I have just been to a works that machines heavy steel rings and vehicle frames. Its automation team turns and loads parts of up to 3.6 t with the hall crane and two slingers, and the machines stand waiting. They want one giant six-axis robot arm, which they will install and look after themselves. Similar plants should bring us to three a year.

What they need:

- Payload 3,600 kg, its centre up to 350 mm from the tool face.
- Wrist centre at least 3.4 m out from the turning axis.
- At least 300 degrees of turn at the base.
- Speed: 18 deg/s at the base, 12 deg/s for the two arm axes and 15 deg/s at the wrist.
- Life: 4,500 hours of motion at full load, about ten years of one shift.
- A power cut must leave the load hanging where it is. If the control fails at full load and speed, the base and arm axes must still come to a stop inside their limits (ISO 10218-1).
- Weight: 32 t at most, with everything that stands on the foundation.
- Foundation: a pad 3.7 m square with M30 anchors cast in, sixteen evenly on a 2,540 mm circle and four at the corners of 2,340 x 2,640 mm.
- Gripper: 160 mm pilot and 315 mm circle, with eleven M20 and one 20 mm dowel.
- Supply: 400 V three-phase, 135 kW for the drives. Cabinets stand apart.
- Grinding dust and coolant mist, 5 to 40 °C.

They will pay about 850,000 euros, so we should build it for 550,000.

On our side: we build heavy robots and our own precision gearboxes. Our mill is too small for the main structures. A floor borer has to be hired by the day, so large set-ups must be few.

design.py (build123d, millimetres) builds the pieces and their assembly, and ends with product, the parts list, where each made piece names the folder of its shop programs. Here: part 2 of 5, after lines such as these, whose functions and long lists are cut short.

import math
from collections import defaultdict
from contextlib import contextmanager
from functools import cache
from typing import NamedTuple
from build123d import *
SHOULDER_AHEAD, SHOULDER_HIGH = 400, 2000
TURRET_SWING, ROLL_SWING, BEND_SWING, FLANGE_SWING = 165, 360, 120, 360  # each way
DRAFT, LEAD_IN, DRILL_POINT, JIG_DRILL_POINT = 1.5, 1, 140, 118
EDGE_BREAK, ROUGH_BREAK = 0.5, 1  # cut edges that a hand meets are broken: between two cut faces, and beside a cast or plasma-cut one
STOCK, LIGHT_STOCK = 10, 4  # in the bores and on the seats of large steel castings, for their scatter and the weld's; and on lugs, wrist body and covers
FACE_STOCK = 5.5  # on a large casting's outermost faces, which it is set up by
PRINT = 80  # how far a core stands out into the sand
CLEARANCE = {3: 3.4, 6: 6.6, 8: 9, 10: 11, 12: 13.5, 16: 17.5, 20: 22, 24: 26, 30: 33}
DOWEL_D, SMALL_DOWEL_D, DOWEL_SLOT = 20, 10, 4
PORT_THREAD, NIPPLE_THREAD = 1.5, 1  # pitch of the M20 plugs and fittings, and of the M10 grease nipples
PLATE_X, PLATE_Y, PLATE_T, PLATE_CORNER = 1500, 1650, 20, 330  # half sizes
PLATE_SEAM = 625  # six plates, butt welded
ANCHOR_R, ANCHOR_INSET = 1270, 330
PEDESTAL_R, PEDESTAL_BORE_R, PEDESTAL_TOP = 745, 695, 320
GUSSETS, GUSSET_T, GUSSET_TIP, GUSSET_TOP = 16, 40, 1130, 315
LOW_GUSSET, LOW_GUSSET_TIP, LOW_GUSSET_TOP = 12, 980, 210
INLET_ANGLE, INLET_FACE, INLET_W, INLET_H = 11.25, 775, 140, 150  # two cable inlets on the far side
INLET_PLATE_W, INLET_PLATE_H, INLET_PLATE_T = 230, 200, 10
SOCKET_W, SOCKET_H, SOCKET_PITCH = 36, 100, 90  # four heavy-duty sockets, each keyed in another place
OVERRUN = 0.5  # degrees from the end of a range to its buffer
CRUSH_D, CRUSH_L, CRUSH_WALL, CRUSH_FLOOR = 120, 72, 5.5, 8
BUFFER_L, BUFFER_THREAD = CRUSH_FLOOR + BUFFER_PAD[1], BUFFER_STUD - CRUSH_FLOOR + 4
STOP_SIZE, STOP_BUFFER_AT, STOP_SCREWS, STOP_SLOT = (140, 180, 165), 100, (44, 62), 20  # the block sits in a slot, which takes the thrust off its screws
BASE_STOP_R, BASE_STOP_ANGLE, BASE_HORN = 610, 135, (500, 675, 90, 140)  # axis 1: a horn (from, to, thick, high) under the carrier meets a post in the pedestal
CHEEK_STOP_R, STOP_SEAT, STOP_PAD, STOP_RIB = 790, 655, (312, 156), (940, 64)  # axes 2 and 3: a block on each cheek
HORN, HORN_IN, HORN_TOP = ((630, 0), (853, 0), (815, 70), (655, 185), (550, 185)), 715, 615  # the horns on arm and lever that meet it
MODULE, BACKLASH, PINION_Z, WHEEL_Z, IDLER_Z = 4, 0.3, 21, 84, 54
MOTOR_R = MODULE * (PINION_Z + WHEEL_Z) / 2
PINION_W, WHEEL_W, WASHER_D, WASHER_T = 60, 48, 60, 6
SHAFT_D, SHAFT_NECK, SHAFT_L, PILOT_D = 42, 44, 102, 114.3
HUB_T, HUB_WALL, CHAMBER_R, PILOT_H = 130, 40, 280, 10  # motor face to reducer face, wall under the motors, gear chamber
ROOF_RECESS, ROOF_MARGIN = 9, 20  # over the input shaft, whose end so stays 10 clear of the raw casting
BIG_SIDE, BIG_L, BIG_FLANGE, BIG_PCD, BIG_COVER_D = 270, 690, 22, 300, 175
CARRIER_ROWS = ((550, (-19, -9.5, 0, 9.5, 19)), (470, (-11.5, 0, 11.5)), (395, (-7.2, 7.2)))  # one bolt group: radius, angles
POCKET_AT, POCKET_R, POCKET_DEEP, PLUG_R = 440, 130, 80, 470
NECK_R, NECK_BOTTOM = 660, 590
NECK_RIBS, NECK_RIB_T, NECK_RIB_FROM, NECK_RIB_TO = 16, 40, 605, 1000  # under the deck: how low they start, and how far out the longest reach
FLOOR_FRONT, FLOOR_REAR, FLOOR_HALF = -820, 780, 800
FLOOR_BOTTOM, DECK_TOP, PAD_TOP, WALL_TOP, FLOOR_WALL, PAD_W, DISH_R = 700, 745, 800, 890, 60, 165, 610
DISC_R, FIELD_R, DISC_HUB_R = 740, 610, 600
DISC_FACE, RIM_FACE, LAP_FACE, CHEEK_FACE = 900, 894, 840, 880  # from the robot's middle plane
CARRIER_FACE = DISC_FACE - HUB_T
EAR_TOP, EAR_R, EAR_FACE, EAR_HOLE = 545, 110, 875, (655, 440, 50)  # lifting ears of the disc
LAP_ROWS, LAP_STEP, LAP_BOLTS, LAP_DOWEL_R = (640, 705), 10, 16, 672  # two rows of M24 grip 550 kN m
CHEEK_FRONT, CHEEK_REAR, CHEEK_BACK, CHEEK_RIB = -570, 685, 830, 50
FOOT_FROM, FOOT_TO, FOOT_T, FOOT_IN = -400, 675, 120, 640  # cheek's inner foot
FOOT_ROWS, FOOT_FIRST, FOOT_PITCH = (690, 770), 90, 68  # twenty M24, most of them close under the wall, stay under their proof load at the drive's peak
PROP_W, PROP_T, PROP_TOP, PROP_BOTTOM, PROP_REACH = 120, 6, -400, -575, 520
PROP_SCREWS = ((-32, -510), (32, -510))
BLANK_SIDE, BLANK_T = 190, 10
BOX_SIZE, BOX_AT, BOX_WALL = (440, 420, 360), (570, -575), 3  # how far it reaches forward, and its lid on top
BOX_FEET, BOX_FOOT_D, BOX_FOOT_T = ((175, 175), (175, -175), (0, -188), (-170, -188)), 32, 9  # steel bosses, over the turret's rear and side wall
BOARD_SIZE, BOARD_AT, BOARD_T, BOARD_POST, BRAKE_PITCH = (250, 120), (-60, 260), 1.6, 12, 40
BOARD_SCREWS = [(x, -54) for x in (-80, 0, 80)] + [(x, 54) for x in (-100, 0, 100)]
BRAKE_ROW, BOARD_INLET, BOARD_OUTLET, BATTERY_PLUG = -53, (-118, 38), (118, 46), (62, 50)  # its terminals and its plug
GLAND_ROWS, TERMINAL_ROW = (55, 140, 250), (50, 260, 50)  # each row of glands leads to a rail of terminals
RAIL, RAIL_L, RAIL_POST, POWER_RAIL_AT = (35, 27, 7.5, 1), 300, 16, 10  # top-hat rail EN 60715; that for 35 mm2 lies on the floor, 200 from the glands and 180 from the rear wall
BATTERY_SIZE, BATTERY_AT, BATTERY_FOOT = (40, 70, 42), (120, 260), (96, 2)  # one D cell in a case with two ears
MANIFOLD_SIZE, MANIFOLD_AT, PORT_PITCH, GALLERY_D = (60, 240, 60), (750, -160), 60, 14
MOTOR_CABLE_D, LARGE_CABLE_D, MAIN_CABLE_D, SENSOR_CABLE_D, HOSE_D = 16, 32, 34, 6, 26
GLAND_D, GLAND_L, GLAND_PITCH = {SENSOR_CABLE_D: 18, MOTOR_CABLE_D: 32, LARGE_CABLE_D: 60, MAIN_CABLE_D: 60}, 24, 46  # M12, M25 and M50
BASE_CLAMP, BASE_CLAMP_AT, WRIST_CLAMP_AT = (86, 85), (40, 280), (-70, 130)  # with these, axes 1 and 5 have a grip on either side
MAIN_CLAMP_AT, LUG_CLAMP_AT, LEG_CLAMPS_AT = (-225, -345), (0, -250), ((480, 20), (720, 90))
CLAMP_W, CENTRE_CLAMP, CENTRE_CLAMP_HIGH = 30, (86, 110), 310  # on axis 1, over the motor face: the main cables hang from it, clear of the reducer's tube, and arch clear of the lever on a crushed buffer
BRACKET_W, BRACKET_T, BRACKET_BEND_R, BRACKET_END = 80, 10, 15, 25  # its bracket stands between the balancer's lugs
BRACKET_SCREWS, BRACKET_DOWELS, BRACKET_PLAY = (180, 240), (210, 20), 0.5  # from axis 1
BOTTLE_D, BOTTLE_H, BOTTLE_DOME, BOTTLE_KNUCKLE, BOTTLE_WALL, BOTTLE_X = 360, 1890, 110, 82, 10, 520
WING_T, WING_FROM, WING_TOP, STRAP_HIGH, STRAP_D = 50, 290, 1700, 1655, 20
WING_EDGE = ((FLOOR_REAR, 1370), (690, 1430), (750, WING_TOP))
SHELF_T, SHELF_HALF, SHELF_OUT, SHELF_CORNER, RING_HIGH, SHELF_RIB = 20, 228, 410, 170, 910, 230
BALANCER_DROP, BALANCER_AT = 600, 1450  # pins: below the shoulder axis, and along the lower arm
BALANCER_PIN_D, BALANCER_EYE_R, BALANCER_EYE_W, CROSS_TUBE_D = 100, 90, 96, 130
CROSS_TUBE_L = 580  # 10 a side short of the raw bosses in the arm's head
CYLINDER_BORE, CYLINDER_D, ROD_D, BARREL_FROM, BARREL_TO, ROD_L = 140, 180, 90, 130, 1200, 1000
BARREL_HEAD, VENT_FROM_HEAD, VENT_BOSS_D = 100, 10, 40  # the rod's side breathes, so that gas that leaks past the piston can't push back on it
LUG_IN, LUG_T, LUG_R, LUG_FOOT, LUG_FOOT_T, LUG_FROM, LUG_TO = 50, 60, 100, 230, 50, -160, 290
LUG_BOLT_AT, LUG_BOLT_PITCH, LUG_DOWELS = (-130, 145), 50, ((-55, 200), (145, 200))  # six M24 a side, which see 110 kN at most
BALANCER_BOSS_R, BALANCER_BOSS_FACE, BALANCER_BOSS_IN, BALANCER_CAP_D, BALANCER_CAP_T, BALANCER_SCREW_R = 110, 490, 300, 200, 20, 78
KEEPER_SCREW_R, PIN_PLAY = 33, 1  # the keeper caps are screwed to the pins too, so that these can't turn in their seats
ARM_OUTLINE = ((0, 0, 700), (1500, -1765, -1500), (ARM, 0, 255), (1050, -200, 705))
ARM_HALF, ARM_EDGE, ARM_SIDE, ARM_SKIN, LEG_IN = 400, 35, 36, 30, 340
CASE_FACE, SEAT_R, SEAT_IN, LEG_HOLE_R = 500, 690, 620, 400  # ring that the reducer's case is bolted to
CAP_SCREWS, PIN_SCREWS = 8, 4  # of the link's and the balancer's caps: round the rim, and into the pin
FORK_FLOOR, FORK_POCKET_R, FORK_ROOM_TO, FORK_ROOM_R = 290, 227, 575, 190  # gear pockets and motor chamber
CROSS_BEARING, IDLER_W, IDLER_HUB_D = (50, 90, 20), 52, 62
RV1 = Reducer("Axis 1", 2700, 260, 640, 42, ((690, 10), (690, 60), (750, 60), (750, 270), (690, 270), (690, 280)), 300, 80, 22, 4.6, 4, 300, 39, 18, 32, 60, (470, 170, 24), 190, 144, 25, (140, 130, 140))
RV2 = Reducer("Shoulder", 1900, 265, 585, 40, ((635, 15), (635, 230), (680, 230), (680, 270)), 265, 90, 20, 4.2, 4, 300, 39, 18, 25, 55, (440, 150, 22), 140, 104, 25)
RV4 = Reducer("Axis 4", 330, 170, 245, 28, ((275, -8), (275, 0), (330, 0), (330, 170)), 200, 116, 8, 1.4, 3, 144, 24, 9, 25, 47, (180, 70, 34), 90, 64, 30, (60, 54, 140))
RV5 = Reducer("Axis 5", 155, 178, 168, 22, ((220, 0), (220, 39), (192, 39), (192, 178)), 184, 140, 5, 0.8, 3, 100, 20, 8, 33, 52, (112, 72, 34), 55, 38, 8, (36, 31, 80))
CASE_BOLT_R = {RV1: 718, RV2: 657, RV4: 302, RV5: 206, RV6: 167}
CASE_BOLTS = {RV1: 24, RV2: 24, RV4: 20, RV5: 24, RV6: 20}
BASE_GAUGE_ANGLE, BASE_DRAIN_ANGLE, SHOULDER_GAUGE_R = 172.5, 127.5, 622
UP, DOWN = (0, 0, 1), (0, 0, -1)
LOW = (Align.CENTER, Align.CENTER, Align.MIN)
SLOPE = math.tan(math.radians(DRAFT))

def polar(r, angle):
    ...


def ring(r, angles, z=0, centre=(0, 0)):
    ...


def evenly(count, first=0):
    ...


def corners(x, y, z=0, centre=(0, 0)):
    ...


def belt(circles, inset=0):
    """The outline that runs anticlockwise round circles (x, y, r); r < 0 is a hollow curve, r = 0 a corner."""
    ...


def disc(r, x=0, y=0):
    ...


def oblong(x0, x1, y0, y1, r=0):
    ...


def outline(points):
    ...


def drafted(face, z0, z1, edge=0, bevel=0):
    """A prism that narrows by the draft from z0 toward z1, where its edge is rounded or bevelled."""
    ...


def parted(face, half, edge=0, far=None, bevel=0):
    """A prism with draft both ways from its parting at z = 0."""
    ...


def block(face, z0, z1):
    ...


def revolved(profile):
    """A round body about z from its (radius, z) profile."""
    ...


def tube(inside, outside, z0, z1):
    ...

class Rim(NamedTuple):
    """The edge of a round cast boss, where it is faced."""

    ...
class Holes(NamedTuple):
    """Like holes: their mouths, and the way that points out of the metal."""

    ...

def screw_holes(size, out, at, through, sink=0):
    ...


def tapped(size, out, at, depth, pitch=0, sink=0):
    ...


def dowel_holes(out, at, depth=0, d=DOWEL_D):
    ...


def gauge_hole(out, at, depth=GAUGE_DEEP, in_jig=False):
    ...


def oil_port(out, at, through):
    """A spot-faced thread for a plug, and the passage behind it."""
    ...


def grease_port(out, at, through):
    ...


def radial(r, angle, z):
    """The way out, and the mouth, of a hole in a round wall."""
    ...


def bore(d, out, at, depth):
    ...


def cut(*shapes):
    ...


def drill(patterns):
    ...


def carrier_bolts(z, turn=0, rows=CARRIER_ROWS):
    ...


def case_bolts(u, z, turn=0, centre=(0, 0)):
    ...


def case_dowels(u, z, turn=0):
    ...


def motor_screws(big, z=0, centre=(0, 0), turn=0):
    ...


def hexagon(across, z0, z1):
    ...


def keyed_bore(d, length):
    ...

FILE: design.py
def make_cable_clamp(d, post):
    """On a post with an M12 stud; the cables run along x."""
    with BuildPart() as clamp:
        add([tube(0, 12, -18, 0), hexagon(30, 0, 10), tube(0, 20, 10, post), Pos(0, 0, post) * along_x(tube(0, d + 12, -CLAMP_W / 2, CLAMP_W / 2))])
        cut(Pos(0, 0, post) * along_x(tube(0, d, -CLAMP_W / 2, CLAMP_W / 2)))
    return clamp.part


def make_gauge():
    with BuildPart() as gauge:
        add([tube(4, 20, -14, 0), hexagon(27, 0, 20), tube(0, 52, 20, 48)])
    return gauge.part


BOTTLE_NECK = tapped(30, UP, [(0, 0, BOTTLE_H + 10)], 30, 2)


def make_bottle():
    r, w, shoulder = BOTTLE_D / 2, BOTTLE_WALL, BOTTLE_H - BOTTLE_DOME
    with BuildPart() as bottle:
        with BuildSketch(Plane.XZ):
            with BuildLine():
                Polyline((0, BOTTLE_H), (0, 0), (r, 0), (r, shoulder))
                knuckle = JernArc((r, shoulder), (0, 1), BOTTLE_KNUCKLE, 58)
                TangentArc(knuckle @ 1, (0, BOTTLE_H), tangent=knuckle % 1)
            make_face()
        revolve(axis=Axis.Z)
        cut(revolved([(0, 2 * w), (r - w, 2 * w), (r - w, shoulder), (r - 45, shoulder + 60), (35, BOTTLE_H - w - 4), (0, BOTTLE_H - w - 4)]))
        add(tube(0, 80, BOTTLE_H - w - 4, BOTTLE_H + 10))
        drill([BOTTLE_NECK])
    return bottle.part


VALVE_H = 250


def make_bottle_valve():
    with BuildPart() as valve:
        add([tube(0, 30, -22, 0), hexagon(50, 0, 30), tube(0, 36, 30, VALVE_H), tube(0, 64, 120, 190)])
        with Locations(Plane.YZ), Locations((0, 155)):
            Cylinder(16, 70, align=LOW)
        cut(tube(0, 10, -22, VALVE_H))
    return valve.part


def cylinder_eye():
    return tube(BALANCER_PIN_D + 0.1, 2 * BALANCER_EYE_R, -BALANCER_EYE_W / 2, BALANCER_EYE_W / 2)


def along_x(shape):
    return Rot(0, 90, 0) * shape


CYLINDER_PORT = (BARREL_FROM + 70, 0, CYLINDER_D / 2 + 30)
CYLINDER_VENT = oil_port(DOWN, [(BARREL_TO - BARREL_HEAD - VENT_FROM_HEAD, 0, -CYLINDER_PORT[2])], CYLINDER_PORT[2] - CYLINDER_BORE / 2)
BARREL_GREASE, ROD_GREASE = (grease_port(*radial(BALANCER_EYE_R, angle, 0), BALANCER_EYE_R - BALANCER_PIN_D / 2) for angle in (270, 90))


def make_cylinder_barrel():
    with BuildPart() as barrel:
        add([cylinder_eye(), block(oblong(60, BARREL_FROM, -60, 60), -BALANCER_EYE_W / 2, BALANCER_EYE_W / 2), along_x(tube(0, CYLINDER_D, BARREL_FROM, BARREL_TO))])
        add(Pos(CYLINDER_PORT[0], 0, 0) * tube(0, 36, 0, CYLINDER_PORT[2]))
        add(Pos(CYLINDER_VENT[0].at[0]) * tube(0, VENT_BOSS_D, 0, CYLINDER_PORT[2]))
        cut(along_x(tube(0, CYLINDER_BORE, BARREL_FROM + 40, BARREL_TO - BARREL_HEAD)), along_x(tube(0, ROD_D + 0.1, BARREL_FROM + 40, BARREL_TO)), Pos(CYLINDER_PORT[0], 0, 0) * tube(0, 12, 0, CYLINDER_PORT[2]))
        drill(BARREL_GREASE + CYLINDER_VENT)
    return barrel.part


def make_cylinder_rod():
    """Its cross tube carries the thrust out to the arm's two bosses."""
    with BuildPart() as rod:
        add(tube(BALANCER_PIN_D + 0.1, CROSS_TUBE_D, -CROSS_TUBE_L / 2, CROSS_TUBE_L / 2))
        add([cylinder_eye(), along_x(tube(0, ROD_D, -ROD_L, -60)), along_x(tube(0, CYLINDER_BORE - 0.1, -ROD_L - 80, -ROD_L))])
        drill(ROD_GREASE)
    return rod.part


BOX_SCREWS = screw_holes(12, UP, [(x, y, BOX_FOOT_T) for x, y in BOX_FEET], BOX_FOOT_T)
BOX_INLETS = [(s * SOCKET_PITCH / 2, z, MAIN_CABLE_D) for z in GLAND_ROWS[:2] for s in (-1, 1)]
SHOULDER_GLANDS = {s: [(s * 1.5 * SOCKET_PITCH, GLAND_ROWS[0], LARGE_CABLE_D)] + [(s * (1.5 * SOCKET_PITCH + k * GLAND_PITCH / 2), GLAND_ROWS[1], MOTOR_CABLE_D) for k in (-1, 1)] for s in (-1, 1)}
UPPER_GLANDS = [(GLAND_PITCH * (k - 2.5), GLAND_ROWS[2], MOTOR_CABLE_D if k < 6 else SENSOR_CABLE_D) for k in range(7)]  # the wrist's motors, those of axis 1, and the pressure switch
BOX_GLANDS = BOX_INLETS + SHOULDER_GLANDS[-1] + SHOULDER_GLANDS[1] + UPPER_GLANDS
BOX_SIDE = Plane((0, BOX_SIZE[1] / 2 - BOX_WALL - BOARD_POST, 0), (1, 0, 0), (0, -1, 0)).location  # on the posts of board and battery
RAILS = [Pos(POWER_RAIL_AT, 0, BOX_WALL + RAIL_POST)] + [Pos(BOX_SIZE[0] / 2 - BOX_WALL - RAIL_POST, 0, z) * Rot(0, -90, 0) for z in GLAND_ROWS[1:]]
BRAKE_TERMINALS = [(BRAKE_PITCH * (k - 2.5), BRAKE_ROW) for k in range(6)]
RAIL_SCREWS = screw_holes(6, UP, [(0, s * (RAIL_L / 2 - 10), RAIL[3]) for s in (1, -1)], RAIL[3])
BATTERY_SCREWS = screw_holes(3, UP, [(0, s * (BATTERY_FOOT[0] / 2 - 6), BATTERY_FOOT[1]) for s in (1, -1)], BATTERY_FOOT[1])


def box_posts(size, frame, places, depth):
    return tapped(size, tuple(Plane(frame).z_dir), [tuple((frame * Pos(*p[:2])).position) for p in places], depth)


BOARD_POSTS, BATTERY_POSTS = box_posts(3, BOX_SIDE * Pos(BOARD_AT), BOARD_SCREWS, 10), box_posts(3, BOX_SIDE * Pos(BATTERY_AT), BATTERY_SCREWS.at, 10)
RAIL_POSTS = [box_posts(6, rail, RAIL_SCREWS.at, 11) for rail in RAILS]
LID_SCREWS = corners(BOX_SIZE[0] / 2 - 14, BOX_SIZE[1] / 2 - 14, BOX_SIZE[2] - BOX_WALL)
LID_THREADS = tapped(8, UP, LID_SCREWS, 24)
LID_HOLES = screw_holes(8, UP, [(x, y, z + BOX_WALL) for x, y, z in LID_SCREWS], BOX_WALL)


def make_junction_box():
    x, y, z, w = BOX_SIZE[0] / 2, BOX_SIZE[1] / 2, BOX_SIZE[2], BOX_WALL
    with BuildPart() as box:
        add(block(oblong(-x, x, -y, y), 0, z - w))
        cut(block(oblong(w - x, x - w, w - y, y - w), w, z))
        with Locations(*LID_SCREWS):
            Box(24, 24, 34, align=(Align.CENTER, Align.CENTER, Align.MAX))
        with Locations(*BOX_FEET):
            Cylinder(BOX_FOOT_D / 2, BOX_FOOT_T, align=LOW)
        for holes, high in [(BOARD_POSTS, BOARD_POST), (BATTERY_POSTS, BOARD_POST)] + [(h, RAIL_POST) for h in RAIL_POSTS]:
            add([Plane(p, z_dir=holes.out).location * tube(0, 2 * holes.d, -high, 0) for p in holes.at])
        add([Pos(-x, *p) * along_x(tube(0, GLAND_D[d], -GLAND_L, 0)) for *p, d in BOX_GLANDS])
        cut([Pos(-x, *p) * along_x(tube(0, d + 1, -GLAND_L, w)) for *p, d in BOX_GLANDS])
        drill([BOX_SCREWS, BOARD_POSTS, BATTERY_POSTS, *RAIL_POSTS, LID_THREADS])
    return box.part


def make_junction_box_lid():
    with BuildPart() as lid:
        add(block(oblong(-BOX_SIZE[0] / 2, BOX_SIZE[0] / 2, -BOX_SIZE[1] / 2, BOX_SIZE[1] / 2), BOX_SIZE[2] - BOX_WALL, BOX_SIZE[2]))
        drill([LID_HOLES])
    return lid.part


def make_terminal_strip():
    """A row of terminals, bought ready clipped to its rail."""
    (brim, crown, high, t), half = RAIL, RAIL_L / 2
    with BuildPart() as strip:
        add([block(oblong(-crown / 2, crown / 2, -half, half), 0, high), block(oblong(-brim / 2, brim / 2, -half, half), high - t, high)])
        cut(block(oblong(t - crown / 2, crown / 2 - t, -half, half), t, high))
        with Locations((0, 0, high)):
            Box(*TERMINAL_ROW, align=LOW)
        drill([RAIL_SCREWS])
    return strip.part


def make_backup_battery():
    w, h, high = BATTERY_SIZE
    with BuildPart() as battery:
        add([block(oblong(-w / 2, w / 2, -h / 2, h / 2, 4), 0, high), block(oblong(-10, 10, -BATTERY_FOOT[0] / 2, BATTERY_FOOT[0] / 2, 4), 0, BATTERY_FOOT[1])])
        drill([BATTERY_SCREWS])
    return battery.part


SOCKET_KINDS = {"Axis 2 socket": "3 x 200 A and earth, 690 V", "Axis 3 socket": "3 x 200 A and earth, 690 V", "Motor socket": "30 x 40 A and earth, 690 V", "Signal socket": "24 V 16 A and 72 signal contacts"}
SOCKET_SCREWS = screw_holes(8, UP, [(0, y, 12) for y in (-SOCKET_H / 2 - 14, SOCKET_H / 2 + 14)], 12)


def make_socket(k):
    w, h = SOCKET_W / 2, SOCKET_H / 2
    key = (k - 1.5) * SOCKET_H / 5
    with BuildPart() as socket:
        add([block(oblong(-w - 6, w + 6, -h - 26, h + 26, 6), 0, 12), block(oblong(-w - 4, w + 4, -h - 4, h + 4, 6), 12, 50), block(oblong(1 - w, w - 1, 1 - h, h - 1, 4), -INLET_PLATE_T - 6, 0)])
        cut(block(oblong(2 - w, w - 2, 2 - h, h - 2, 4), 24, 50))
        add(block(oblong(w - 8, w, key - 4, key + 4), 24, 46))  # its key, which no other plug passes
        drill([SOCKET_SCREWS])
    return socket.part


# ================================================================ base: drawn square to the floor plate
def flat(face, thickness, holes=()):
    with BuildPart() as plate:
        extrude(face, thickness, dir=UP)
        drill(holes)
    return plate.part


def free_edges(face, seams=()):
    """Of an outline and its windows: all but those that lie on the planes where it is welded."""
    return [e for e in face.edges() if all(abs((e @ 0.5 - seam.origin).dot(seam.z_dir)) > 0.01 for seam in seams)]


def dressed(face, thickness, holes=(), seams=()):
    """A torch-cut plate with its free edges and its screw holes broken on both sides."""
    with BuildPart() as plate:
        extrude(face, thickness, dir=UP)
        chamfer([e for side in plate.faces().filter_by(Plane.XY) for e in free_edges(side, seams)], ROUGH_BREAK)
        drill([*holes, *[h.from_below() for h in holes if h.edge and h.kind == "drilled"]])
    return plate.part


def turned(profile, holes=()):
    with BuildPart() as piece:
        with BuildSketch(Plane.XZ):
            add(Face(Wire.make_polygon(profile)))
        revolve(axis=Axis.Z)
        drill(holes)
    return piece.part


def cap_screws(r, z, centre=(0, 0)):
    return ring(r, evenly(CAP_SCREWS), z, centre)


def pin_screws(r, z):
    return ring(r, evenly(PIN_SCREWS), z)


ANCHOR_ANGLES = evenly(GUSSETS, 180 / GUSSETS)
CORNER_PLATE_HOLES = [screw_holes(30, UP, ring(ANCHOR_R, ANCHOR_ANGLES[1:4], PLATE_T) + [(PLATE_X - ANCHOR_INSET, PLATE_Y - ANCHOR_INSET, PLATE_T)], PLATE_T).broken()]
MIDDLE_PLATE_HOLES = [screw_holes(30, UP, ring(ANCHOR_R, (ANCHOR_ANGLES[0], ANCHOR_ANGLES[-1]), PLATE_T), PLATE_T).broken()]
PLATE_CLAMP = tapped(12, UP, [(*BASE_CLAMP_AT, PLATE_T)], PLATE_T + 4)
CORNER_PLATE = outline([(0, PLATE_SEAM), (PLATE_X, PLATE_SEAM), (PLATE_X, PLATE_Y - PLATE_CORNER), (PLATE_X - PLATE_CORNER, PLATE_Y), (0, PLATE_Y)])
MIDDLE_PLATE = oblong(0, PLATE_X, -PLATE_SEAM, PLATE_SEAM)
PLATE_SEAMS = [Plane.YZ, Plane.XZ.offset(PLATE_SEAM), Plane.XZ.offset(-PLATE_SEAM)]


def make_corner_plate():
    return dressed(CORNER_PLATE, PLATE_T, CORNER_PLATE_HOLES, PLATE_SEAMS)


def make_middle_plate():
    return dressed(MIDDLE_PLATE, PLATE_T, [*MIDDLE_PLATE_HOLES, PLATE_CLAMP], PLATE_SEAMS)


def pedestal_r(z):
    return PEDESTAL_R + SLOPE * (PEDESTAL_TOP - z)


INLET_SCREWS = [(y, z) for y in (18 - INLET_PLATE_W / 2, INLET_PLATE_W / 2 - 18) for z in (30, INLET_PLATE_H - 20)]
INLET_TURNS = [Rot(0, 0, s * INLET_ANGLE) for s in (1, -1)]
INLET_THREADS = [tapped(12, tuple((turn * Pos(0, 1)).position), [tuple((turn * Pos(x, INLET_FACE, PLATE_T + z)).position) for x, z in INLET_SCREWS], 23) for turn in INLET_TURNS]
PEDESTAL_HOLES = [tapped(24, UP, case_bolts(RV1, PEDESTAL_TOP), 42), dowel_holes(UP, case_dowels(RV1, PEDESTAL_TOP))]
POST_TOP = NECK_BOTTOM - RV1.reach - 7


def at_stops(points, middle, swing, reach=STOP_SIZE[1] / 2 + BUFFER_L):
    """Places at both ends of a swing, with the buffer just touching; points are (out from the axis, on from the buffer's face)."""
    half = (swing[1] - swing[0]) / 2 + OVERRUN
    return [[tuple(Vector(r, s * (reach + t)).rotate(Axis.Z, middle + s * half))[:2] for r, t in points[::s]] for s in (1, -1)]


def stop_post():
    """A wedge whose two faces lie square to the buffers of axis 1."""
    rise = NECK_BOTTOM - RV1.reach - BASE_HORN[3] / 2 - PLATE_T
    face = [(BASE_STOP_R - CRUSH_D / 2 - 8, -SLOPE * rise), (PEDESTAL_BORE_R + 20, -SLOPE * rise)]
    first, second = at_stops(face, 270, (-TURRET_SWING, TURRET_SWING), BASE_HORN[2] / 2 + BUFFER_L)
    return drafted(outline(first + second), PLATE_T, POST_TOP)


def pedestal_casting(stock=0):
    """The stop post stands on +y, between the cable inlets, where a gusset backs it."""
    with BuildPart() as drum:
        add(drafted(disc(pedestal_r(PLATE_T)), PLATE_T, PEDESTAL_TOP + stock))
        add([turn * drafted(oblong(-INLET_PLATE_W / 2 - 6, INLET_PLATE_W / 2 + 6, PEDESTAL_BORE_R - 20, INLET_FACE + FACE_STOCK + 6), PLATE_T, PLATE_T + INLET_PLATE_H + 6) for turn in INLET_TURNS])
        cut(drafted(disc(PEDESTAL_BORE_R + SLOPE * stock), PEDESTAL_TOP + stock, PLATE_T))
        add(stop_post())
    return drum.part


def pedestal_cores():
    """Each cable inlet, and the face round it."""
    face = block(oblong(-INLET_PLATE_W / 2 - 10, INLET_PLATE_W / 2 + 10, INLET_FACE + FACE_STOCK, INLET_FACE + PRINT), PLATE_T, PLATE_T + INLET_PLATE_H + 10)
    core = face + block(oblong(-INLET_W / 2, INLET_W / 2, PEDESTAL_BORE_R - PRINT / 2, INLET_FACE + PRINT), PLATE_T, PLATE_T + INLET_H)
    return [turn * core for turn in INLET_TURNS]


def make_pedestal():
    with BuildPart() as drum:
        add(pedestal_casting())
        cut(pedestal_cores(), [turn * block(oblong(-INLET_PLATE_W / 2 - 10, INLET_PLATE_W / 2 + 10, INLET_FACE, INLET_FACE + 20), 0, PEDESTAL_TOP) for turn in INLET_TURNS])
        drill(PEDESTAL_HOLES + INLET_THREADS)
    return drum.part


def gusset(tip, top, *slope):
    return outline([(pedestal_r(PLATE_T), PLATE_T), (tip, PLATE_T), *slope, (pedestal_r(top), top)])


GUSSET_SIDE = gusset(GUSSET_TIP, GUSSET_TOP, (GUSSET_TIP, PLATE_T + 15), (PEDESTAL_R + 60, GUSSET_TOP))
LOW_GUSSET_SIDE = gusset(LOW_GUSSET_TIP, LOW_GUSSET_TOP, (LOW_GUSSET_TIP, LOW_GUSSET_TOP))
GUSSET_SEAMS = [Plane((pedestal_r(PLATE_T), PLATE_T, 0), z_dir=across) for across in ((0, 1, 0), (1, SLOPE, 0))]


def make_gusset():
    return dressed(GUSSET_SIDE, GUSSET_T, seams=GUSSET_SEAMS)


def make_low_gusset():
    return dressed(LOW_GUSSET_SIDE, GUSSET_T, seams=GUSSET_SEAMS)


SOCKETS = [(x, INLET_H / 2 + 10) for x in (-SOCKET_PITCH / 2, SOCKET_PITCH / 2)]
EARTH_THREAD = tapped(8, UP, [(INLET_PLATE_W / 2 - 18, INLET_PLATE_H / 2, INLET_PLATE_T)], INLET_PLATE_T + 3)
INLET_PLATE_HOLES = [screw_holes(12, UP, [(x, y, INLET_PLATE_T) for x, y in INLET_SCREWS], INLET_PLATE_T), tapped(8, UP, [(x, y + p[1], INLET_PLATE_T) for x, y in SOCKETS for p in SOCKET_SCREWS.at], INLET_PLATE_T + 3), EARTH_THREAD]


def make_inlet_plate():
    with BuildSketch() as sketch:
        add(oblong(-INLET_PLATE_W / 2, INLET_PLATE_W / 2, 4, INLET_PLATE_H, 8))
        with Locations(*SOCKETS):
            RectangleRounded(SOCKET_W, SOCKET_H, 4, mode=Mode.SUBTRACT)
    return flat(sketch.sketch, INLET_PLATE_T, INLET_PLATE_HOLES)


STOP_HOLES = [screw_holes(24, UP, corners(*STOP_SCREWS, STOP_SIZE[2]), STOP_SIZE[2], 45), *[tapped(16, (0, s, 0), [(0, s * STOP_SIZE[1] / 2, STOP_BUFFER_AT)], BUFFER_THREAD) for s in (1, -1)]]
STOP_SLOT_W, STOP_SLOT_L = STOP_SIZE[1] + 0.3, 400


def make_stop_block():
    return flat(oblong(-STOP_SIZE[0] / 2, STOP_SIZE[0] / 2, -STOP_SIZE[1] / 2, STOP_SIZE[1] / 2), STOP_SIZE[2], STOP_HOLES)


CRUSH_TUBE = [(CLEARANCE[16] / 2, 0), (CRUSH_D / 2, 0), (CRUSH_D / 2, CRUSH_L - 6), (CRUSH_D / 2 - 2, CRUSH_L), (CRUSH_D / 2 - CRUSH_WALL, CRUSH_L), (CRUSH_D / 2 - CRUSH_WALL, CRUSH_FLOOR), (CLEARANCE[16] / 2, CRUSH_FLOOR)]


def make_crush_tube():
    """The pad's stud holds it by its floor; the bevel at its mouth starts the first fold."""
    return turned(CRUSH_TUBE)


def stop_slot(seat):
    """seat: where the block stands, with x out from the axis."""
    return seat * block(oblong(-STOP_SLOT_L / 2, STOP_SLOT_L / 2, -STOP_SLOT_W / 2, STOP_SLOT_W / 2, 40), 0, STOP_SLOT)


def stop_threads(seat):
    return tapped(24, tuple(Plane(seat).z_dir), [tuple((seat * Pos(p)).position) for p in corners(*STOP_SCREWS)], 35)


# ================================================================ gears: a tooth and the keyway lie on +x
def teeth(count):
    pitch = MODULE * count / 2
    base, tip, root = pitch * math.cos(math.radians(20)), pitch + MODULE, pitch - 1.25 * MODULE
    involute = lambda r: math.degrees(math.tan(a := math.acos(min(base / r, 1))) - a)
    half = lambda r: 90 / count - math.degrees(BACKLASH / 2 / pitch) + involute(pitch) - involute(r)
    foot = 1 + 18 / count  # the fillet that the hob leaves
    start, edges = max(base, root + foot), []
    radii = [start + (tip - start) * k / 4 for k in range(5)]
    heel = half(root + foot) + math.degrees(foot / root) * (1 if base > root else 1.1)
    for a in evenly(count):
        rise, fall = [Vector(*polar(r, a - half(r))) for r in radii], [Vector(*polar(r, a + half(r))) for r in radii[::-1]]
        edges += [Edge.make_spline(rise), Edge.make_three_point_arc(rise[-1], polar(tip, a), fall[0]), Edge.make_spline(fall)]
        edges.append(Edge.make_three_point_arc(polar(root, a + heel), polar(root, a + 180 / count), polar(root, a + 360 / count - heel)))
        for s, flank in ((-1, rise[0]), (1, fall[-1])):
            corner = polar(root + foot, a + s * half(root + foot))
            edges += [Edge.make_tangent_arc(polar(root, a + s * heel), polar(1, a + s * (heel - 90)), corner)] + ([Edge.make_line(corner, flank)] if start > root + foot else [])
    return Face(Wire(edges))


def gear(count, width, d, hub=0):
    with BuildPart() as wheel:
        extrude(teeth(count), width, dir=UP)
        if hub:
            add(tube(0, IDLER_HUB_D, -hub, 0))
        cut(Pos(0, 0, -hub) * keyed_bore(d, width + hub))
        drill([bore(d, UP, [(0, 0, width)], 2), bore(d, DOWN, [(0, 0, -hub)], 2)])
    return wheel.part


IDLER_FROM = FORK_FLOOR + SHAFT_NECK + RV5.wheel_gap
IDLER_HUB = IDLER_FROM - FORK_FLOOR


def make_pinion():
    return gear(PINION_Z, PINION_W, SHAFT_D)


def make_turret_gear():
    return gear(WHEEL_Z, WHEEL_W, RV1.shaft_d)


def make_centre_gear():
    return gear(WHEEL_Z, WHEEL_W, RV2.shaft_d)


def make_roll_gear():
    return gear(WHEEL_Z, WHEEL_W, RV4.shaft_d)


def make_wrist_gear():
    return gear(WHEEL_Z, WHEEL_W, RV5.shaft_d)


def make_idler():
    return gear(IDLER_Z, IDLER_W, CROSS_BEARING[0], IDLER_HUB)


WASHER_HOLE = screw_holes(12, UP, [(0, 0, WASHER_T)], WASHER_T)

def make_end_washer():
    return flat(disc(WASHER_D / 2), WASHER_T, [WASHER_HOLE])


# ================================================================ turret
def motor_seats(z, angles):
    centres = ring(MOTOR_R, angles, z)
    return [bore(PILOT_D, UP, centres, HUB_WALL + 1), tapped(12, UP, [p for c in centres for p in motor_screws(False, z, c)], 23)]


def gear_chamber(u, face, r, pockets=()):
    """The hollows under a motor face: the gear chamber with a recess over the input shaft, and oil pockets between the bolt groups."""
    z, roof = face - HUB_T - STOCK, face - HUB_WALL
    chamber = [drafted(disc(r - STOCK), z, roof, bevel=5), drafted(disc(u.shaft_d / 2 + ROOF_MARGIN), roof, roof + ROOF_RECESS, bevel=5)]
    return chamber + [drafted(belt([(*polar(r - 30, a), 30), (*polar(POCKET_AT, a), POCKET_R)]), z, face - HUB_T + POCKET_DEEP, bevel=9) for a in pockets]


MOTOR_FACE = NECK_BOTTOM + HUB_T
TURRET_MOTORS, SHOULDER_MOTORS, BIG_MOTOR, SPARE_SEAT = (0, 90, 270), (0, 180), 270, 90
FOOT_FRONT, FOOT_REAR = ([s * (FOOT_FIRST + FOOT_PITCH * k) for k in range(count)] for s, count in ((-1, 5), (1, 9)))  # either side of the middle rib
FOOT_BOLTS = [(x, FOOT_ROWS[1]) for x in FOOT_FRONT + FOOT_REAR[:-1]] + [(x, FOOT_ROWS[0]) for x in FOOT_FRONT[-2:] + [FOOT_FRONT[1], FOOT_REAR[4]] + FOOT_REAR[-3:]]
FOOT_DOWELS = [(x, FOOT_ROWS[0]) for x in (FOOT_FRONT[2], FOOT_REAR[5])]
LUG_BOLTS = [(LUG_BOLT_AT[0] + LUG_BOLT_PITCH * k, LUG_BOLT_AT[1]) for k in range(6)]
WING_BOLTS = [(BOTTLE_X + x, FLOOR_BOTTOM + z) for x in (-130, 130) for z in (55, 145)]
MANIFOLD_SCREWS = screw_holes(12, UP, [(-18, y, MANIFOLD_SIZE[2]) for y in (-PORT_PITCH * 1.5, PORT_PITCH * 1.5)], MANIFOLD_SIZE[2], 13)
FLOOR_CARRIER_BOLTS = screw_holes(30, UP, carrier_bolts(MOTOR_FACE, 45, CARRIER_ROWS[:1]), HUB_T, 32).broken()
FLOOR_PLUG = tapped(20, UP, ring(PLUG_R, [90], MOTOR_FACE), HUB_T - POCKET_DEEP + 3, PORT_THREAD)
FLOOR_DOWELS = dowel_holes(UP, [(x - SHOULDER_AHEAD, s * y, PAD_TOP) for x, y in FOOT_DOWELS for s in (1, -1)])
FLOOR_CLAMP = tapped(12, UP, [(*MAIN_CLAMP_AT, MOTOR_FACE)], 23)
FLOOR_LUG_DOWELS = dowel_holes(UP, [(x - SHOULDER_AHEAD, s * y, MOTOR_FACE) for x, y in LUG_DOWELS for s in (1, -1)])
FLOOR_GAUGE = gauge_hole(UP, ring(CASE_BOLT_R[RV1], [BASE_GAUGE_ANGLE], DECK_TOP), DECK_TOP - FLOOR_BOTTOM + 1)
FLOOR_BRACKET_THREADS = tapped(12, UP, [(-x, 0, MOTOR_FACE) for x in BRACKET_SCREWS], 23)
FLOOR_BRACKET_DOWELS = dowel_holes(UP, [(-BRACKET_DOWELS[0], s * BRACKET_DOWELS[1], MOTOR_FACE) for s in (1, -1)], d=SMALL_DOWEL_D)
TUBE_SEAL = {RV1: (140, 170, 15), RV4: (60, 80, 8), RV5: (36, 52, 7)}
FLOOR_HOLES = [
    bore(2 * CHAMBER_R, DOWN, [(0, 0, NECK_BOTTOM)], PILOT_H + 4),
    Holes("bored", UP, [(0, 0, MOTOR_FACE)], RV1.tube[0] + 4, HUB_WALL + 1),
    bore(TUBE_SEAL[RV1][1], UP, [(0, 0, MOTOR_FACE)], TUBE_SEAL[RV1][2]),
    *motor_seats(MOTOR_FACE, TURRET_MOTORS),
    FLOOR_CARRIER_BOLTS, FLOOR_PLUG, FLOOR_DOWELS, FLOOR_LUG_DOWELS, FLOOR_CLAMP, FLOOR_BRACKET_THREADS, FLOOR_BRACKET_DOWELS,
    tapped(24, UP, [(x - SHOULDER_AHEAD, s * y, MOTOR_FACE) for x, y in LUG_BOLTS for s in (1, -1)], 35),
    tapped(24, UP, [(x - SHOULDER_AHEAD, s * y, PAD_TOP) for x, y in FOOT_BOLTS for s in (1, -1)], 35),
    tapped(12, UP, [(at[0] + x, at[1] + y, WALL_TOP) for at, h in ((BOX_AT, BOX_SCREWS), (MANIFOLD_AT, MANIFOLD_SCREWS)) for x, y, _ in h.at], 30),
    *[tapped(24, (0, s, 0), [(x, s * FLOOR_HALF, z) for x, z in WING_BOLTS], 35) for s in (1, -1)],
    FLOOR_GAUGE,
]


def neck_rib(angle):
    """From the neck up to the deck, near its edge."""
    x, y = polar(1, angle)
    reach = min(NECK_RIB_TO, 1 / max(x / FLOOR_FRONT, x / FLOOR_REAR, abs(y) / FLOOR_HALF) - NECK_RIB_T / 2)
    with BuildPart() as rib:
        for z, tip in ((FLOOR_BOTTOM, reach), (NECK_RIB_FROM, NECK_R - 5)):
            half = NECK_RIB_T / 2 - SLOPE * (FLOOR_BOTTOM - z)
            with BuildSketch(Plane.XY.offset(z)):
                add(oblong(NECK_R - 20, tip, -half, half), rotation=angle)
        loft(ruled=True)
    return rib.part


def turret_floor_casting(stock=0):
    half, outer = FLOOR_HALF + FACE_STOCK, min(stock, FACE_STOCK)
    deck = oblong(FLOOR_FRONT, FLOOR_REAR, -half, half, 60)
    with BuildPart() as floor:
        add(drafted(deck, FLOOR_BOTTOM, PAD_TOP + stock))
        add(drafted(deck, FLOOR_BOTTOM, WALL_TOP + outer) & drafted(oblong(WING_FROM + 10, FLOOR_REAR + 50, -900, 900), FLOOR_BOTTOM, WALL_TOP + 10))
        add(drafted(disc(NECK_R), FLOOR_BOTTOM, NECK_BOTTOM - outer))
        add([neck_rib(angle) for angle in evenly(NECK_RIBS)])
        cut(drafted(oblong(FLOOR_FRONT + FLOOR_WALL, FLOOR_REAR - FLOOR_WALL - 8, PAD_W - FLOOR_HALF, FLOOR_HALF - PAD_W, 60), WALL_TOP + 10, DECK_TOP, 12))
        cut(drafted(oblong(WING_FROM - 30, FLOOR_REAR - FLOOR_WALL - 9, FLOOR_WALL - FLOOR_HALF, FLOOR_HALF - FLOOR_WALL, 30), WALL_TOP + 10, PAD_TOP + stock))
        cut(drafted(disc(DISH_R + 4), DECK_TOP + 1, MOTOR_FACE + STOCK), *gear_chamber(RV1, MOTOR_FACE, CHAMBER_R, TURRET_MOTORS))
    return floor.part


@cache
def turret_floor_faced():
    with BuildPart() as floor:
        add(turret_floor_casting(STOCK))
        cut(tube(0, 2 * NECK_R, 0, NECK_BOTTOM), tube(0, 2 * DISH_R, MOTOR_FACE, DECK_TOP), block(oblong(-900, 900, -900, 900), WALL_TOP, 1000))
        cut(block(oblong(-900, WING_FROM + 5, -900, 900), PAD_TOP, WALL_TOP))
        cut(*[block(oblong(-900, 900, y, y + 50), 0, 1000) for y in (FLOOR_HALF, -FLOOR_HALF - 50)])
    return floor.part


def turret_floor_edges(floor):
    """Those that a hand meets: across the front, and all round the top of the rear wall."""
    front, rear = (floor.faces().filter_by(Plane.XY).filter_by_position(Axis.Z, z - 0.1, z + 0.1)[0].outer_wire().edges() for z in (PAD_TOP, WALL_TOP))
    return [e for e in front if e.center().X < FLOOR_FRONT + FLOOR_WALL / 2] + rear


def make_turret_floor():
    with BuildPart() as floor:
        add(turret_floor_faced())
        chamfer(turret_floor_edges(floor.part), ROUGH_BREAK)
        drill(FLOOR_HOLES)
    return floor.part


BRACKET_TOE, BRACKET_FACE, BRACKET_TOP = -BRACKET_SCREWS[-1] - BRACKET_END, -CENTRE_CLAMP[1], CENTRE_CLAMP_HIGH + BRACKET_END
BRACKET_HOLES = [
    screw_holes(12, UP, [(x, y, BRACKET_T) for x, y, _ in FLOOR_BRACKET_THREADS.at], BRACKET_T).broken(),
    Holes("drilled", DOWN, [(x, y, 0) for x, y, _ in FLOOR_BRACKET_DOWELS.at], SMALL_DOWEL_D + BRACKET_PLAY, BRACKET_T + 1).broken(),
    tapped(12, (1, 0, 0), [(BRACKET_FACE, 0, CENTRE_CLAMP_HIGH)], BRACKET_T + 4),
]


def make_cable_bracket():
    """About axis 1, with its foot on z = 0."""
    back = BRACKET_FACE - BRACKET_T
    with BuildPart() as bracket:
        with BuildSketch(Plane.XZ) as side:
            add(outline([(BRACKET_TOE, 0), (BRACKET_FACE, 0), (BRACKET_FACE, BRACKET_TOP), (back, BRACKET_TOP), (back, BRACKET_T), (BRACKET_TOE, BRACKET_T)]))
            fillet(side.vertices().sort_by_distance((BRACKET_FACE, 0))[0], BRACKET_BEND_R + BRACKET_T)
            fillet(side.vertices().sort_by_distance((back, BRACKET_T))[0], BRACKET_BEND_R)
        extrude(amount=BRACKET_W / 2, both=True)
        drill(BRACKET_HOLES)
    return bracket.part


def lap_bolts(z):
    """The outer row leaves room for the stop's pad."""
    angles = [LAP_STEP * (k - (LAP_BOLTS - 1) / 2) for k in range(LAP_BOLTS)]
    return ring(LAP_ROWS[0], [270 + a for a in angles], z) + ring(LAP_ROWS[1], [270 + a for a in angles if abs(a) > LAP_STEP], z)


LAP_DOWELS = ring(LAP_DOWEL_R, (270 - 5 * LAP_STEP, 270 + 5 * LAP_STEP), LAP_FACE)
DISC_CARRIER_BOLTS = screw_holes(30, UP, carrier_bolts(DISC_FACE), HUB_T, 32).broken()
DISC_PLUG = tapped(20, UP, ring(PLUG_R, [135], DISC_FACE), HUB_T - POCKET_DEEP + 3, PORT_THREAD)
DISC_HOLES = [
    bore(2 * CHAMBER_R, DOWN, [(0, 0, CARRIER_FACE)], PILOT_H + 4),
    *motor_seats(DISC_FACE, (*SHOULDER_MOTORS, SPARE_SEAT)),
    bore(PILOT_D, UP, ring(MOTOR_R, [BIG_MOTOR], DISC_FACE), HUB_WALL + 1),
    tapped(16, UP, motor_screws(True, DISC_FACE, polar(MOTOR_R, BIG_MOTOR), 45), 26),
    tapped(12, UP, [(x, y, DISC_FACE) for x, y in PROP_SCREWS], 27),
    DISC_CARRIER_BOLTS, DISC_PLUG,
    tapped(24, DOWN, lap_bolts(LAP_FACE), 35),
    dowel_holes(DOWN, LAP_DOWELS),
    gauge_hole(UP, ring(SHOULDER_GAUGE_R, [90], RIM_FACE), RIM_FACE - LAP_FACE + 1).broken(ROUGH_BREAK),
    Holes("drilled", UP, [(s * EAR_HOLE[0], EAR_HOLE[1], EAR_FACE) for s in (1, -1)], EAR_HOLE[2], EAR_FACE - LAP_FACE + STOCK + 1).broken(ROUGH_BREAK),
]


DISC_PARTING = DISC_FACE - HUB_WALL + ROOF_RECESS + 1
DISC_EARS = oblong(3 - DISC_R, DISC_R - 3, 60, EAR_TOP, EAR_R)
FIELD_RIM = Rim((0, 0, DISC_FACE), FIELD_R - SLOPE * (DISC_FACE - RIM_FACE))
LAP_RIM = Rim((0, 0, LAP_FACE), DISC_R - SLOPE * (DISC_PARTING - LAP_FACE), DOWN)


def shoulder_disc_casting(stock=0):
    """About the shoulder axis."""
    ears, back = DISC_EARS, LAP_FACE - STOCK
    with BuildPart() as plate:
        add([drafted(disc(DISC_R), DISC_PARTING, RIM_FACE, bevel=4), drafted(disc(DISC_R), DISC_PARTING, back)])
        add([drafted(ears, DISC_PARTING, EAR_FACE, bevel=4), drafted(ears, DISC_PARTING, back)])
        add(drafted(disc(FIELD_R), RIM_FACE, DISC_FACE + stock))
        add(drafted(disc(DISC_HUB_R), back, CARRIER_FACE - stock))
        cut(*gear_chamber(RV2, DISC_FACE, CHAMBER_R, evenly(4, 45)))
    return plate.part


LAP_IN, LAP_OUT, LAP_TOP = DISC_HUB_R + 3, DISC_R + 50, 50


def make_shoulder_disc():
    with BuildPart() as plate:
        add(shoulder_disc_casting())
        cut(tube(2 * LAP_IN - 4, 2 * LAP_OUT, CARRIER_FACE, LAP_FACE))
        cut(FIELD_RIM.chamfer(), LAP_RIM.chamfer() - block(DISC_EARS, CARRIER_FACE, DISC_FACE))
        drill(DISC_HOLES)
    return plate.part


CHEEK_BOTTOM, FOOT_UNDER = FLOOR_BOTTOM - SHOULDER_HIGH, PAD_TOP - SHOULDER_HIGH
CHEEK_LAP_BOLTS = screw_holes(24, DOWN, lap_bolts(CARRIER_FACE), LAP_FACE - CARRIER_FACE, 20)
CHEEK_FOOT_BOLTS = screw_holes(24, (0, 1, 0), [(x, FOOT_UNDER + FOOT_T, z) for x, z in FOOT_BOLTS], FOOT_T)
CHEEK_FOOT_DOWELS = dowel_holes((0, -1, 0), [(x, FOOT_UNDER, z) for x, z in FOOT_DOWELS], FOOT_T + 4)
FOOT_SOLE_TO, FOOT_TOP_TO, FOOT_BAYS_TO = FLOOR_HALF + 5, CARRIER_FACE - 10, FOOT_ROWS[1] + 26
FOOT_BAYS, FOOT_BAY_R = ((FOOT_FROM - 90, -CHEEK_RIB / 2 - 5), (CHEEK_RIB / 2 + 5, CHEEK_REAR - CHEEK_RIB - 10)), 40  # between the ribs the bolt face runs on toward the wall
CHEEK_STOP = Plane((0, -CHEEK_STOP_R, STOP_SEAT), (0, -1, 0), DOWN).location
CHEEK_LAP_DOWELS = dowel_holes(UP, LAP_DOWELS, LAP_FACE - CARRIER_FACE + 1)
CHEEK_HOLES = [CHEEK_LAP_BOLTS, CHEEK_LAP_DOWELS, stop_threads(CHEEK_STOP), CHEEK_FOOT_BOLTS, CHEEK_FOOT_DOWELS]


def cheek_casting(stock=0):
    """The near cheek about the shoulder axis; the disc lies in its recess."""
    side = oblong(CHEEK_FRONT, CHEEK_REAR, CHEEK_BOTTOM, -200)
    lap = (disc(DISC_R - 2) - disc(LAP_IN)) & oblong(-DISC_R, DISC_R, -DISC_R, -LAP_TOP)
    wall = (side - disc(DISC_R - 20)).faces().sort_by(SortBy.AREA)[-1]
    skin = (side - disc(DISC_R + 3)).faces().sort_by(SortBy.AREA)[-1]
    with BuildPart() as cheek:
        add(drafted(skin.fillet_2d(4, skin.vertices().sort_by(Axis.Y)[-2:]), LAP_FACE, CHEEK_FACE))
        add(drafted(wall, LAP_FACE, CHEEK_BACK))
        add(drafted(lap.face(), LAP_FACE, CARRIER_FACE))
        if stock:
            add(drafted(lap.face(), LAP_FACE, LAP_FACE + stock))
        for x, top in ((CHEEK_FRONT + 5, -440), (-CHEEK_RIB / 2, -CHEEK_STOP_R), (CHEEK_REAR - CHEEK_RIB - 5, -300)):
            add(drafted(oblong(x, x + CHEEK_RIB, FOOT_UNDER + 20, top), CHEEK_BACK, CARRIER_FACE + 2, 6))
        x, y = STOP_PAD[0] / 2, STOP_PAD[1] / 2
        add(drafted(oblong(-x, x, -CHEEK_STOP_R - y, -CHEEK_STOP_R + y, 12), CHEEK_BACK, STOP_SEAT - STOP_SLOT))
        for z, length in ((CHEEK_BACK, STOP_RIB[0]), (STOP_SEAT + 5, STOP_PAD[0] - 30)):
            with BuildSketch(Plane.XY.offset(z)), Locations((0, -CHEEK_STOP_R)):
                Rectangle(length, STOP_RIB[1] - 2 * SLOPE * (CHEEK_BACK - z))
        loft(ruled=True)
        add(drafted(oblong(FOOT_FROM, FOOT_TO, FOOT_UNDER - STOCK - 5, FOOT_UNDER + FOOT_T + STOCK + 5), CHEEK_BACK, FOOT_IN))
    return cheek.part


def make_near_cheek():
    with BuildPart() as cheek:
        add(cheek_casting())
        cut(block(oblong(FOOT_FROM - 20, FOOT_TO + 5, FOOT_UNDER - 20, FOOT_UNDER), FOOT_IN, FOOT_SOLE_TO))
        cut(block(oblong(FOOT_FROM - 20, FOOT_TO + 5, FOOT_UNDER + FOOT_T, FOOT_UNDER + FOOT_T + 20), FOOT_IN, FOOT_TOP_TO), stop_slot(CHEEK_STOP))
        cut([block(oblong(*bay, FOOT_UNDER + FOOT_T, FOOT_UNDER + FOOT_T + 3 * FOOT_BAY_R, FOOT_BAY_R), FOOT_TOP_TO, FOOT_BAYS_TO) for bay in FOOT_BAYS])
        drill(CHEEK_HOLES)
    return cheek.part


def make_far_cheek():
    return make_near_cheek().mirror(Plane.XY)


BLANK_HOLES = [screw_holes(12, UP, motor_screws(False, BLANK_T), BLANK_T)]


def make_blank_cover():
    return flat(oblong(-BLANK_SIDE / 2, BLANK_SIDE / 2, -BLANK_SIDE / 2, BLANK_SIDE / 2, 10), BLANK_T, BLANK_HOLES)


PROP_HEAD = -MOTOR_R - BIG_SIDE / math.sqrt(2) + PROP_W / 2 - PROP_T  # where its sides meet the large motor's lower faces
PROP_SIDE = [(PROP_BOTTOM, 0), (PROP_TOP, 0), (PROP_TOP, 240), (PROP_HEAD, PROP_REACH - 110), (PROP_HEAD, PROP_REACH), (PROP_HEAD - 40, PROP_REACH), (PROP_BOTTOM, 60)]
PROP_WINDOW = [(PROP_BOTTOM + 65, 80, 12), (PROP_TOP - 45, 80, 12), (PROP_TOP - 45, 220, 12)]
PROP_SEAMS = [Plane.XZ]
PROP_HOLES = [screw_holes(12, UP, [(x, y, PROP_T) for x, y in PROP_SCREWS], PROP_T)]


def make_prop_foot():
    return flat(oblong(PROP_T - PROP_W / 2, PROP_W / 2 - PROP_T, PROP_BOTTOM, PROP_TOP), PROP_T, PROP_HOLES)


def prop_side_outline():
    return (outline(PROP_SIDE) - belt(PROP_WINDOW)).face()


def make_prop_side():
    return dressed(prop_side_outline(), PROP_T, seams=PROP_SEAMS)


def make_brake_board():
    with BuildPart() as board:
        Box(*BOARD_SIZE, BOARD_T, align=LOW)
        with Locations(*BOARD_SCREWS):
            Hole(1.6)
    return board.part


# ================================================================ balancer
STRAP_R = (BOTTLE_D + STRAP_D) / 2
STRAP_THREAD, STRAP_LEG = 70, BOTTLE_D / 2 + WING_T + 30
WING_HOLES = [screw_holes(24, UP, [(x, z, WING_T) for x, z in WING_BOLTS], WING_T).broken(), screw_holes(20, UP, [(BOTTLE_X + s * STRAP_R, STRAP_HIGH, WING_T) for s in (1, -1)], WING_T).broken()]
WING = outline([(WING_FROM, FLOOR_BOTTOM), (FLOOR_REAR, FLOOR_BOTTOM), *WING_EDGE, (WING_FROM, WING_TOP)])


def make_wing():
    return dressed(WING, WING_T, WING_HOLES)


def shelf_outline():
    """From the wing's face outward."""
    r = SHELF_CORNER
    return belt([(-SHELF_HALF, 0, 0), (SHELF_HALF, 0, 0), (SHELF_HALF - r, SHELF_OUT - r, r), (r - SHELF_HALF, SHELF_OUT - r, r)])


def bottle_ring_outline():
    r = BOTTLE_D / 2 + 3
    return (shelf_outline() - disc(r, 0, BOTTLE_D / 2) - oblong(-r / 2, r / 2, 0, r)).face()


SHELF_RIB_H = RING_HIGH - FLOOR_BOTTOM - SHELF_T
SHELF_SEAMS = [Plane.XZ]


def make_shelf():
    return dressed(shelf_outline(), SHELF_T, seams=SHELF_SEAMS)


def make_bottle_ring():
    return dressed(bottle_ring_outline(), SHELF_T, seams=SHELF_SEAMS)


def make_shelf_rib():
    return flat(oblong(0, SHELF_RIB, 0, SHELF_RIB_H), SHELF_T)


def make_bottle_strap():
    """A U-bolt about the bottle's axis."""
    with BuildPart() as strap:
        with BuildLine() as path:
            Line((STRAP_R, -STRAP_LEG), (STRAP_R, 0))
            CenterArc((0, 0), STRAP_R, 0, 180)
            Line((-STRAP_R, 0), (-STRAP_R, -STRAP_LEG))
        with BuildSketch(Plane(origin=(STRAP_R, -STRAP_LEG, 0), z_dir=(0, 1, 0))):
            Circle(STRAP_D / 2)
        sweep(path=path.line)
    return strap.part


LUG_UNDER, LUG_TOP_FROM = MOTOR_FACE - SHOULDER_HIGH + BALANCER_DROP, LUG_IN + LUG_T + 10
LUG_BOLT_HOLES = screw_holes(24, (0, 1, 0), [(x, LUG_UNDER + LUG_FOOT_T, z) for x, z in LUG_BOLTS], LUG_FOOT_T)
LUG_DOWEL_HOLES = dowel_holes((0, -1, 0), [(x, LUG_UNDER, z) for x, z in LUG_DOWELS], LUG_FOOT_T + LIGHT_STOCK)
LUG_CLAMP = tapped(12, UP, [(*LUG_CLAMP_AT, LUG_IN + LUG_T - 8)], 23)
LUG_HOLES = [bore(BALANCER_PIN_D, UP, [(0, 0, LUG_IN + LUG_T)], LUG_T + 1), tapped(12, UP, cap_screws(BALANCER_SCREW_R, LUG_IN + LUG_T), 26), LUG_BOLT_HOLES, LUG_DOWEL_HOLES, LUG_CLAMP]


def balancer_lug_casting(stock=0):
    """About the cylinder's lower pin."""
    low = LUG_UNDER - 6
    with BuildPart() as lug:
        add(drafted(belt([(LUG_FROM, low, 0), (LUG_TO, low, 0), (0, 0, LUG_R)]), LUG_IN + 6, LUG_IN + LUG_T - 8))
        add(drafted(oblong(LUG_FROM, LUG_TO, low, LUG_UNDER + LUG_FOOT_T + LIGHT_STOCK + 4), LUG_IN + 6, LUG_FOOT))
        add([drafted(disc(LUG_R - 4), LUG_IN + 6, z) for z in (LUG_IN - stock, LUG_IN + LUG_T + stock)])
    return lug.part


def make_near_lug():
    with BuildPart() as lug:
        add(balancer_lug_casting())
        cut(block(oblong(-400, 400, LUG_UNDER - 20, LUG_UNDER), 0, LUG_FOOT), block(oblong(-400, 400, LUG_UNDER + LUG_FOOT_T, LUG_UNDER + LUG_FOOT_T + 20), LUG_TOP_FROM, LUG_FOOT))
        drill(LUG_HOLES)
    return lug.part


def make_far_lug():
    return make_near_lug().mirror(Plane.XY)


def pin_profile(d, half):
    """Ground from bar, with a short taper to lead it in."""
    r = d / 2 - 0.025
    return [(0, -half), (r - 0.4, -half), (r, 3 - half), (r, half - 3), (r - 0.4, half), (0, half)]


LOWER_BALANCER_PIN, UPPER_BALANCER_PIN = pin_profile(BALANCER_PIN_D, LUG_IN + LUG_T - PIN_PLAY / 2), pin_profile(BALANCER_PIN_D, BALANCER_BOSS_FACE - PIN_PLAY / 2)


def keeper_threads(pin):
    return [tapped(12, UP, pin_screws(KEEPER_SCREW_R, pin[-1][1]), 26)]


def make_lower_balancer_pin():
    return turned(LOWER_BALANCER_PIN, keeper_threads(LOWER_BALANCER_PIN))


def make_upper_balancer_pin():
    return turned(UPPER_BALANCER_PIN, keeper_threads(UPPER_BALANCER_PIN))


def cap_profile(d, t, spigot_d=0, spigot=0):
    """Seats on z = 0."""
    r, s = d / 2, spigot_d / 2 - 0.05
    return [(0, t), (r - 3, t), (r, t - 3), (r, 0)] + ([(s, 0), (s, LEAD_IN - spigot), (s - LEAD_IN, -spigot), (0, -spigot)] if spigot else [(0, 0)])


BALANCER_CAP = cap_profile(BALANCER_CAP_D, BALANCER_CAP_T)
BALANCER_CAP_HOLES = [screw_holes(12, UP, cap_screws(BALANCER_SCREW_R, BALANCER_CAP_T), BALANCER_CAP_T, 13).broken()]
KEEPER_CAP_HOLES = BALANCER_CAP_HOLES + [screw_holes(12, UP, pin_screws(KEEPER_SCREW_R, BALANCER_CAP_T), BALANCER_CAP_T, 13).broken()]


def make_balancer_cap():
    return turned(BALANCER_CAP, BALANCER_CAP_HOLES)


def make_keeper_cap():
    return turned(BALANCER_CAP, KEEPER_CAP_HOLES)


MANIFOLD_PORTS = [
    tapped(20, (1, 0, 0), [(MANIFOLD_SIZE[0] / 2, y, MANIFOLD_SIZE[2] / 2) for y in (-PORT_PITCH / 2, PORT_PITCH / 2)], 18, PORT_THREAD),
    tapped(20, (-1, 0, 0), [(-MANIFOLD_SIZE[0] / 2, -PORT_PITCH, MANIFOLD_SIZE[2] / 2)], 18, PORT_THREAD),
    tapped(20, (0, 1, 0), [(0, MANIFOLD_SIZE[1] / 2, MANIFOLD_SIZE[2] / 2)], 18, PORT_THREAD),
    tapped(20, (0, -1, 0), [(0, -MANIFOLD_SIZE[1] / 2, MANIFOLD_SIZE[2] / 2)], 18, PORT_THREAD),
    tapped(20, (-1, 0, 0), [(-MANIFOLD_SIZE[0] / 2, PORT_PITCH, MANIFOLD_SIZE[2] / 2)], 18, PORT_THREAD),
    tapped(20, (-1, 0, 0), [(-MANIFOLD_SIZE[0] / 2, 0, MANIFOLD_SIZE[2] / 2)], 18, PORT_THREAD),
]
MANIFOLD_HOLES = [*[Holes("drilled", (0, s, 0), [(0, s * MANIFOLD_SIZE[1] / 2, MANIFOLD_SIZE[2] / 2)], GALLERY_D + 2, MANIFOLD_SIZE[1] / 2 + 1) for s in (1, -1)], *MANIFOLD_PORTS, MANIFOLD_SCREWS]


def make_manifold():
    return flat(oblong(-MANIFOLD_SIZE[0] / 2, MANIFOLD_SIZE[0] / 2, -MANIFOLD_SIZE[1] / 2, MANIFOLD_SIZE[1] / 2), MANIFOLD_SIZE[2], MANIFOLD_HOLES)


# ================================================================ lower arm
def case_turn(swing):
    """Where the middle between the horns lies on a link that swings so: at the stop block in mid-swing."""
    return 270 - sum(swing) / 2


def case_seat(turn, side):
    """The case is turned over on the near side."""
    z, out = side * CASE_FACE, (0, 0, side)
    return [tapped(20, out, case_bolts(RV2, z, turn), 36), dowel_holes(out, case_dowels(RV2, z, turn - (side > 0) * 360 / CASE_BOLTS[RV2]))]


def horns(swing, parting, shape=HORN):
    """Cast on the seat's ring, they stand up beside the reducer's case."""
    lean = SLOPE * (STOP_SEAT - STOP_BUFFER_AT - parting)
    room = drafted(disc(HORN_IN), HORN_TOP, CASE_FACE - 20)
    return [drafted(outline(points), parting, HORN_TOP) - room for points in at_stops([(r, t - lean) for r, t in shape], case_turn(swing), swing)]


@cache
def arm_body():
    return parted(belt(ARM_OUTLINE), ARM_HALF, ARM_EDGE)
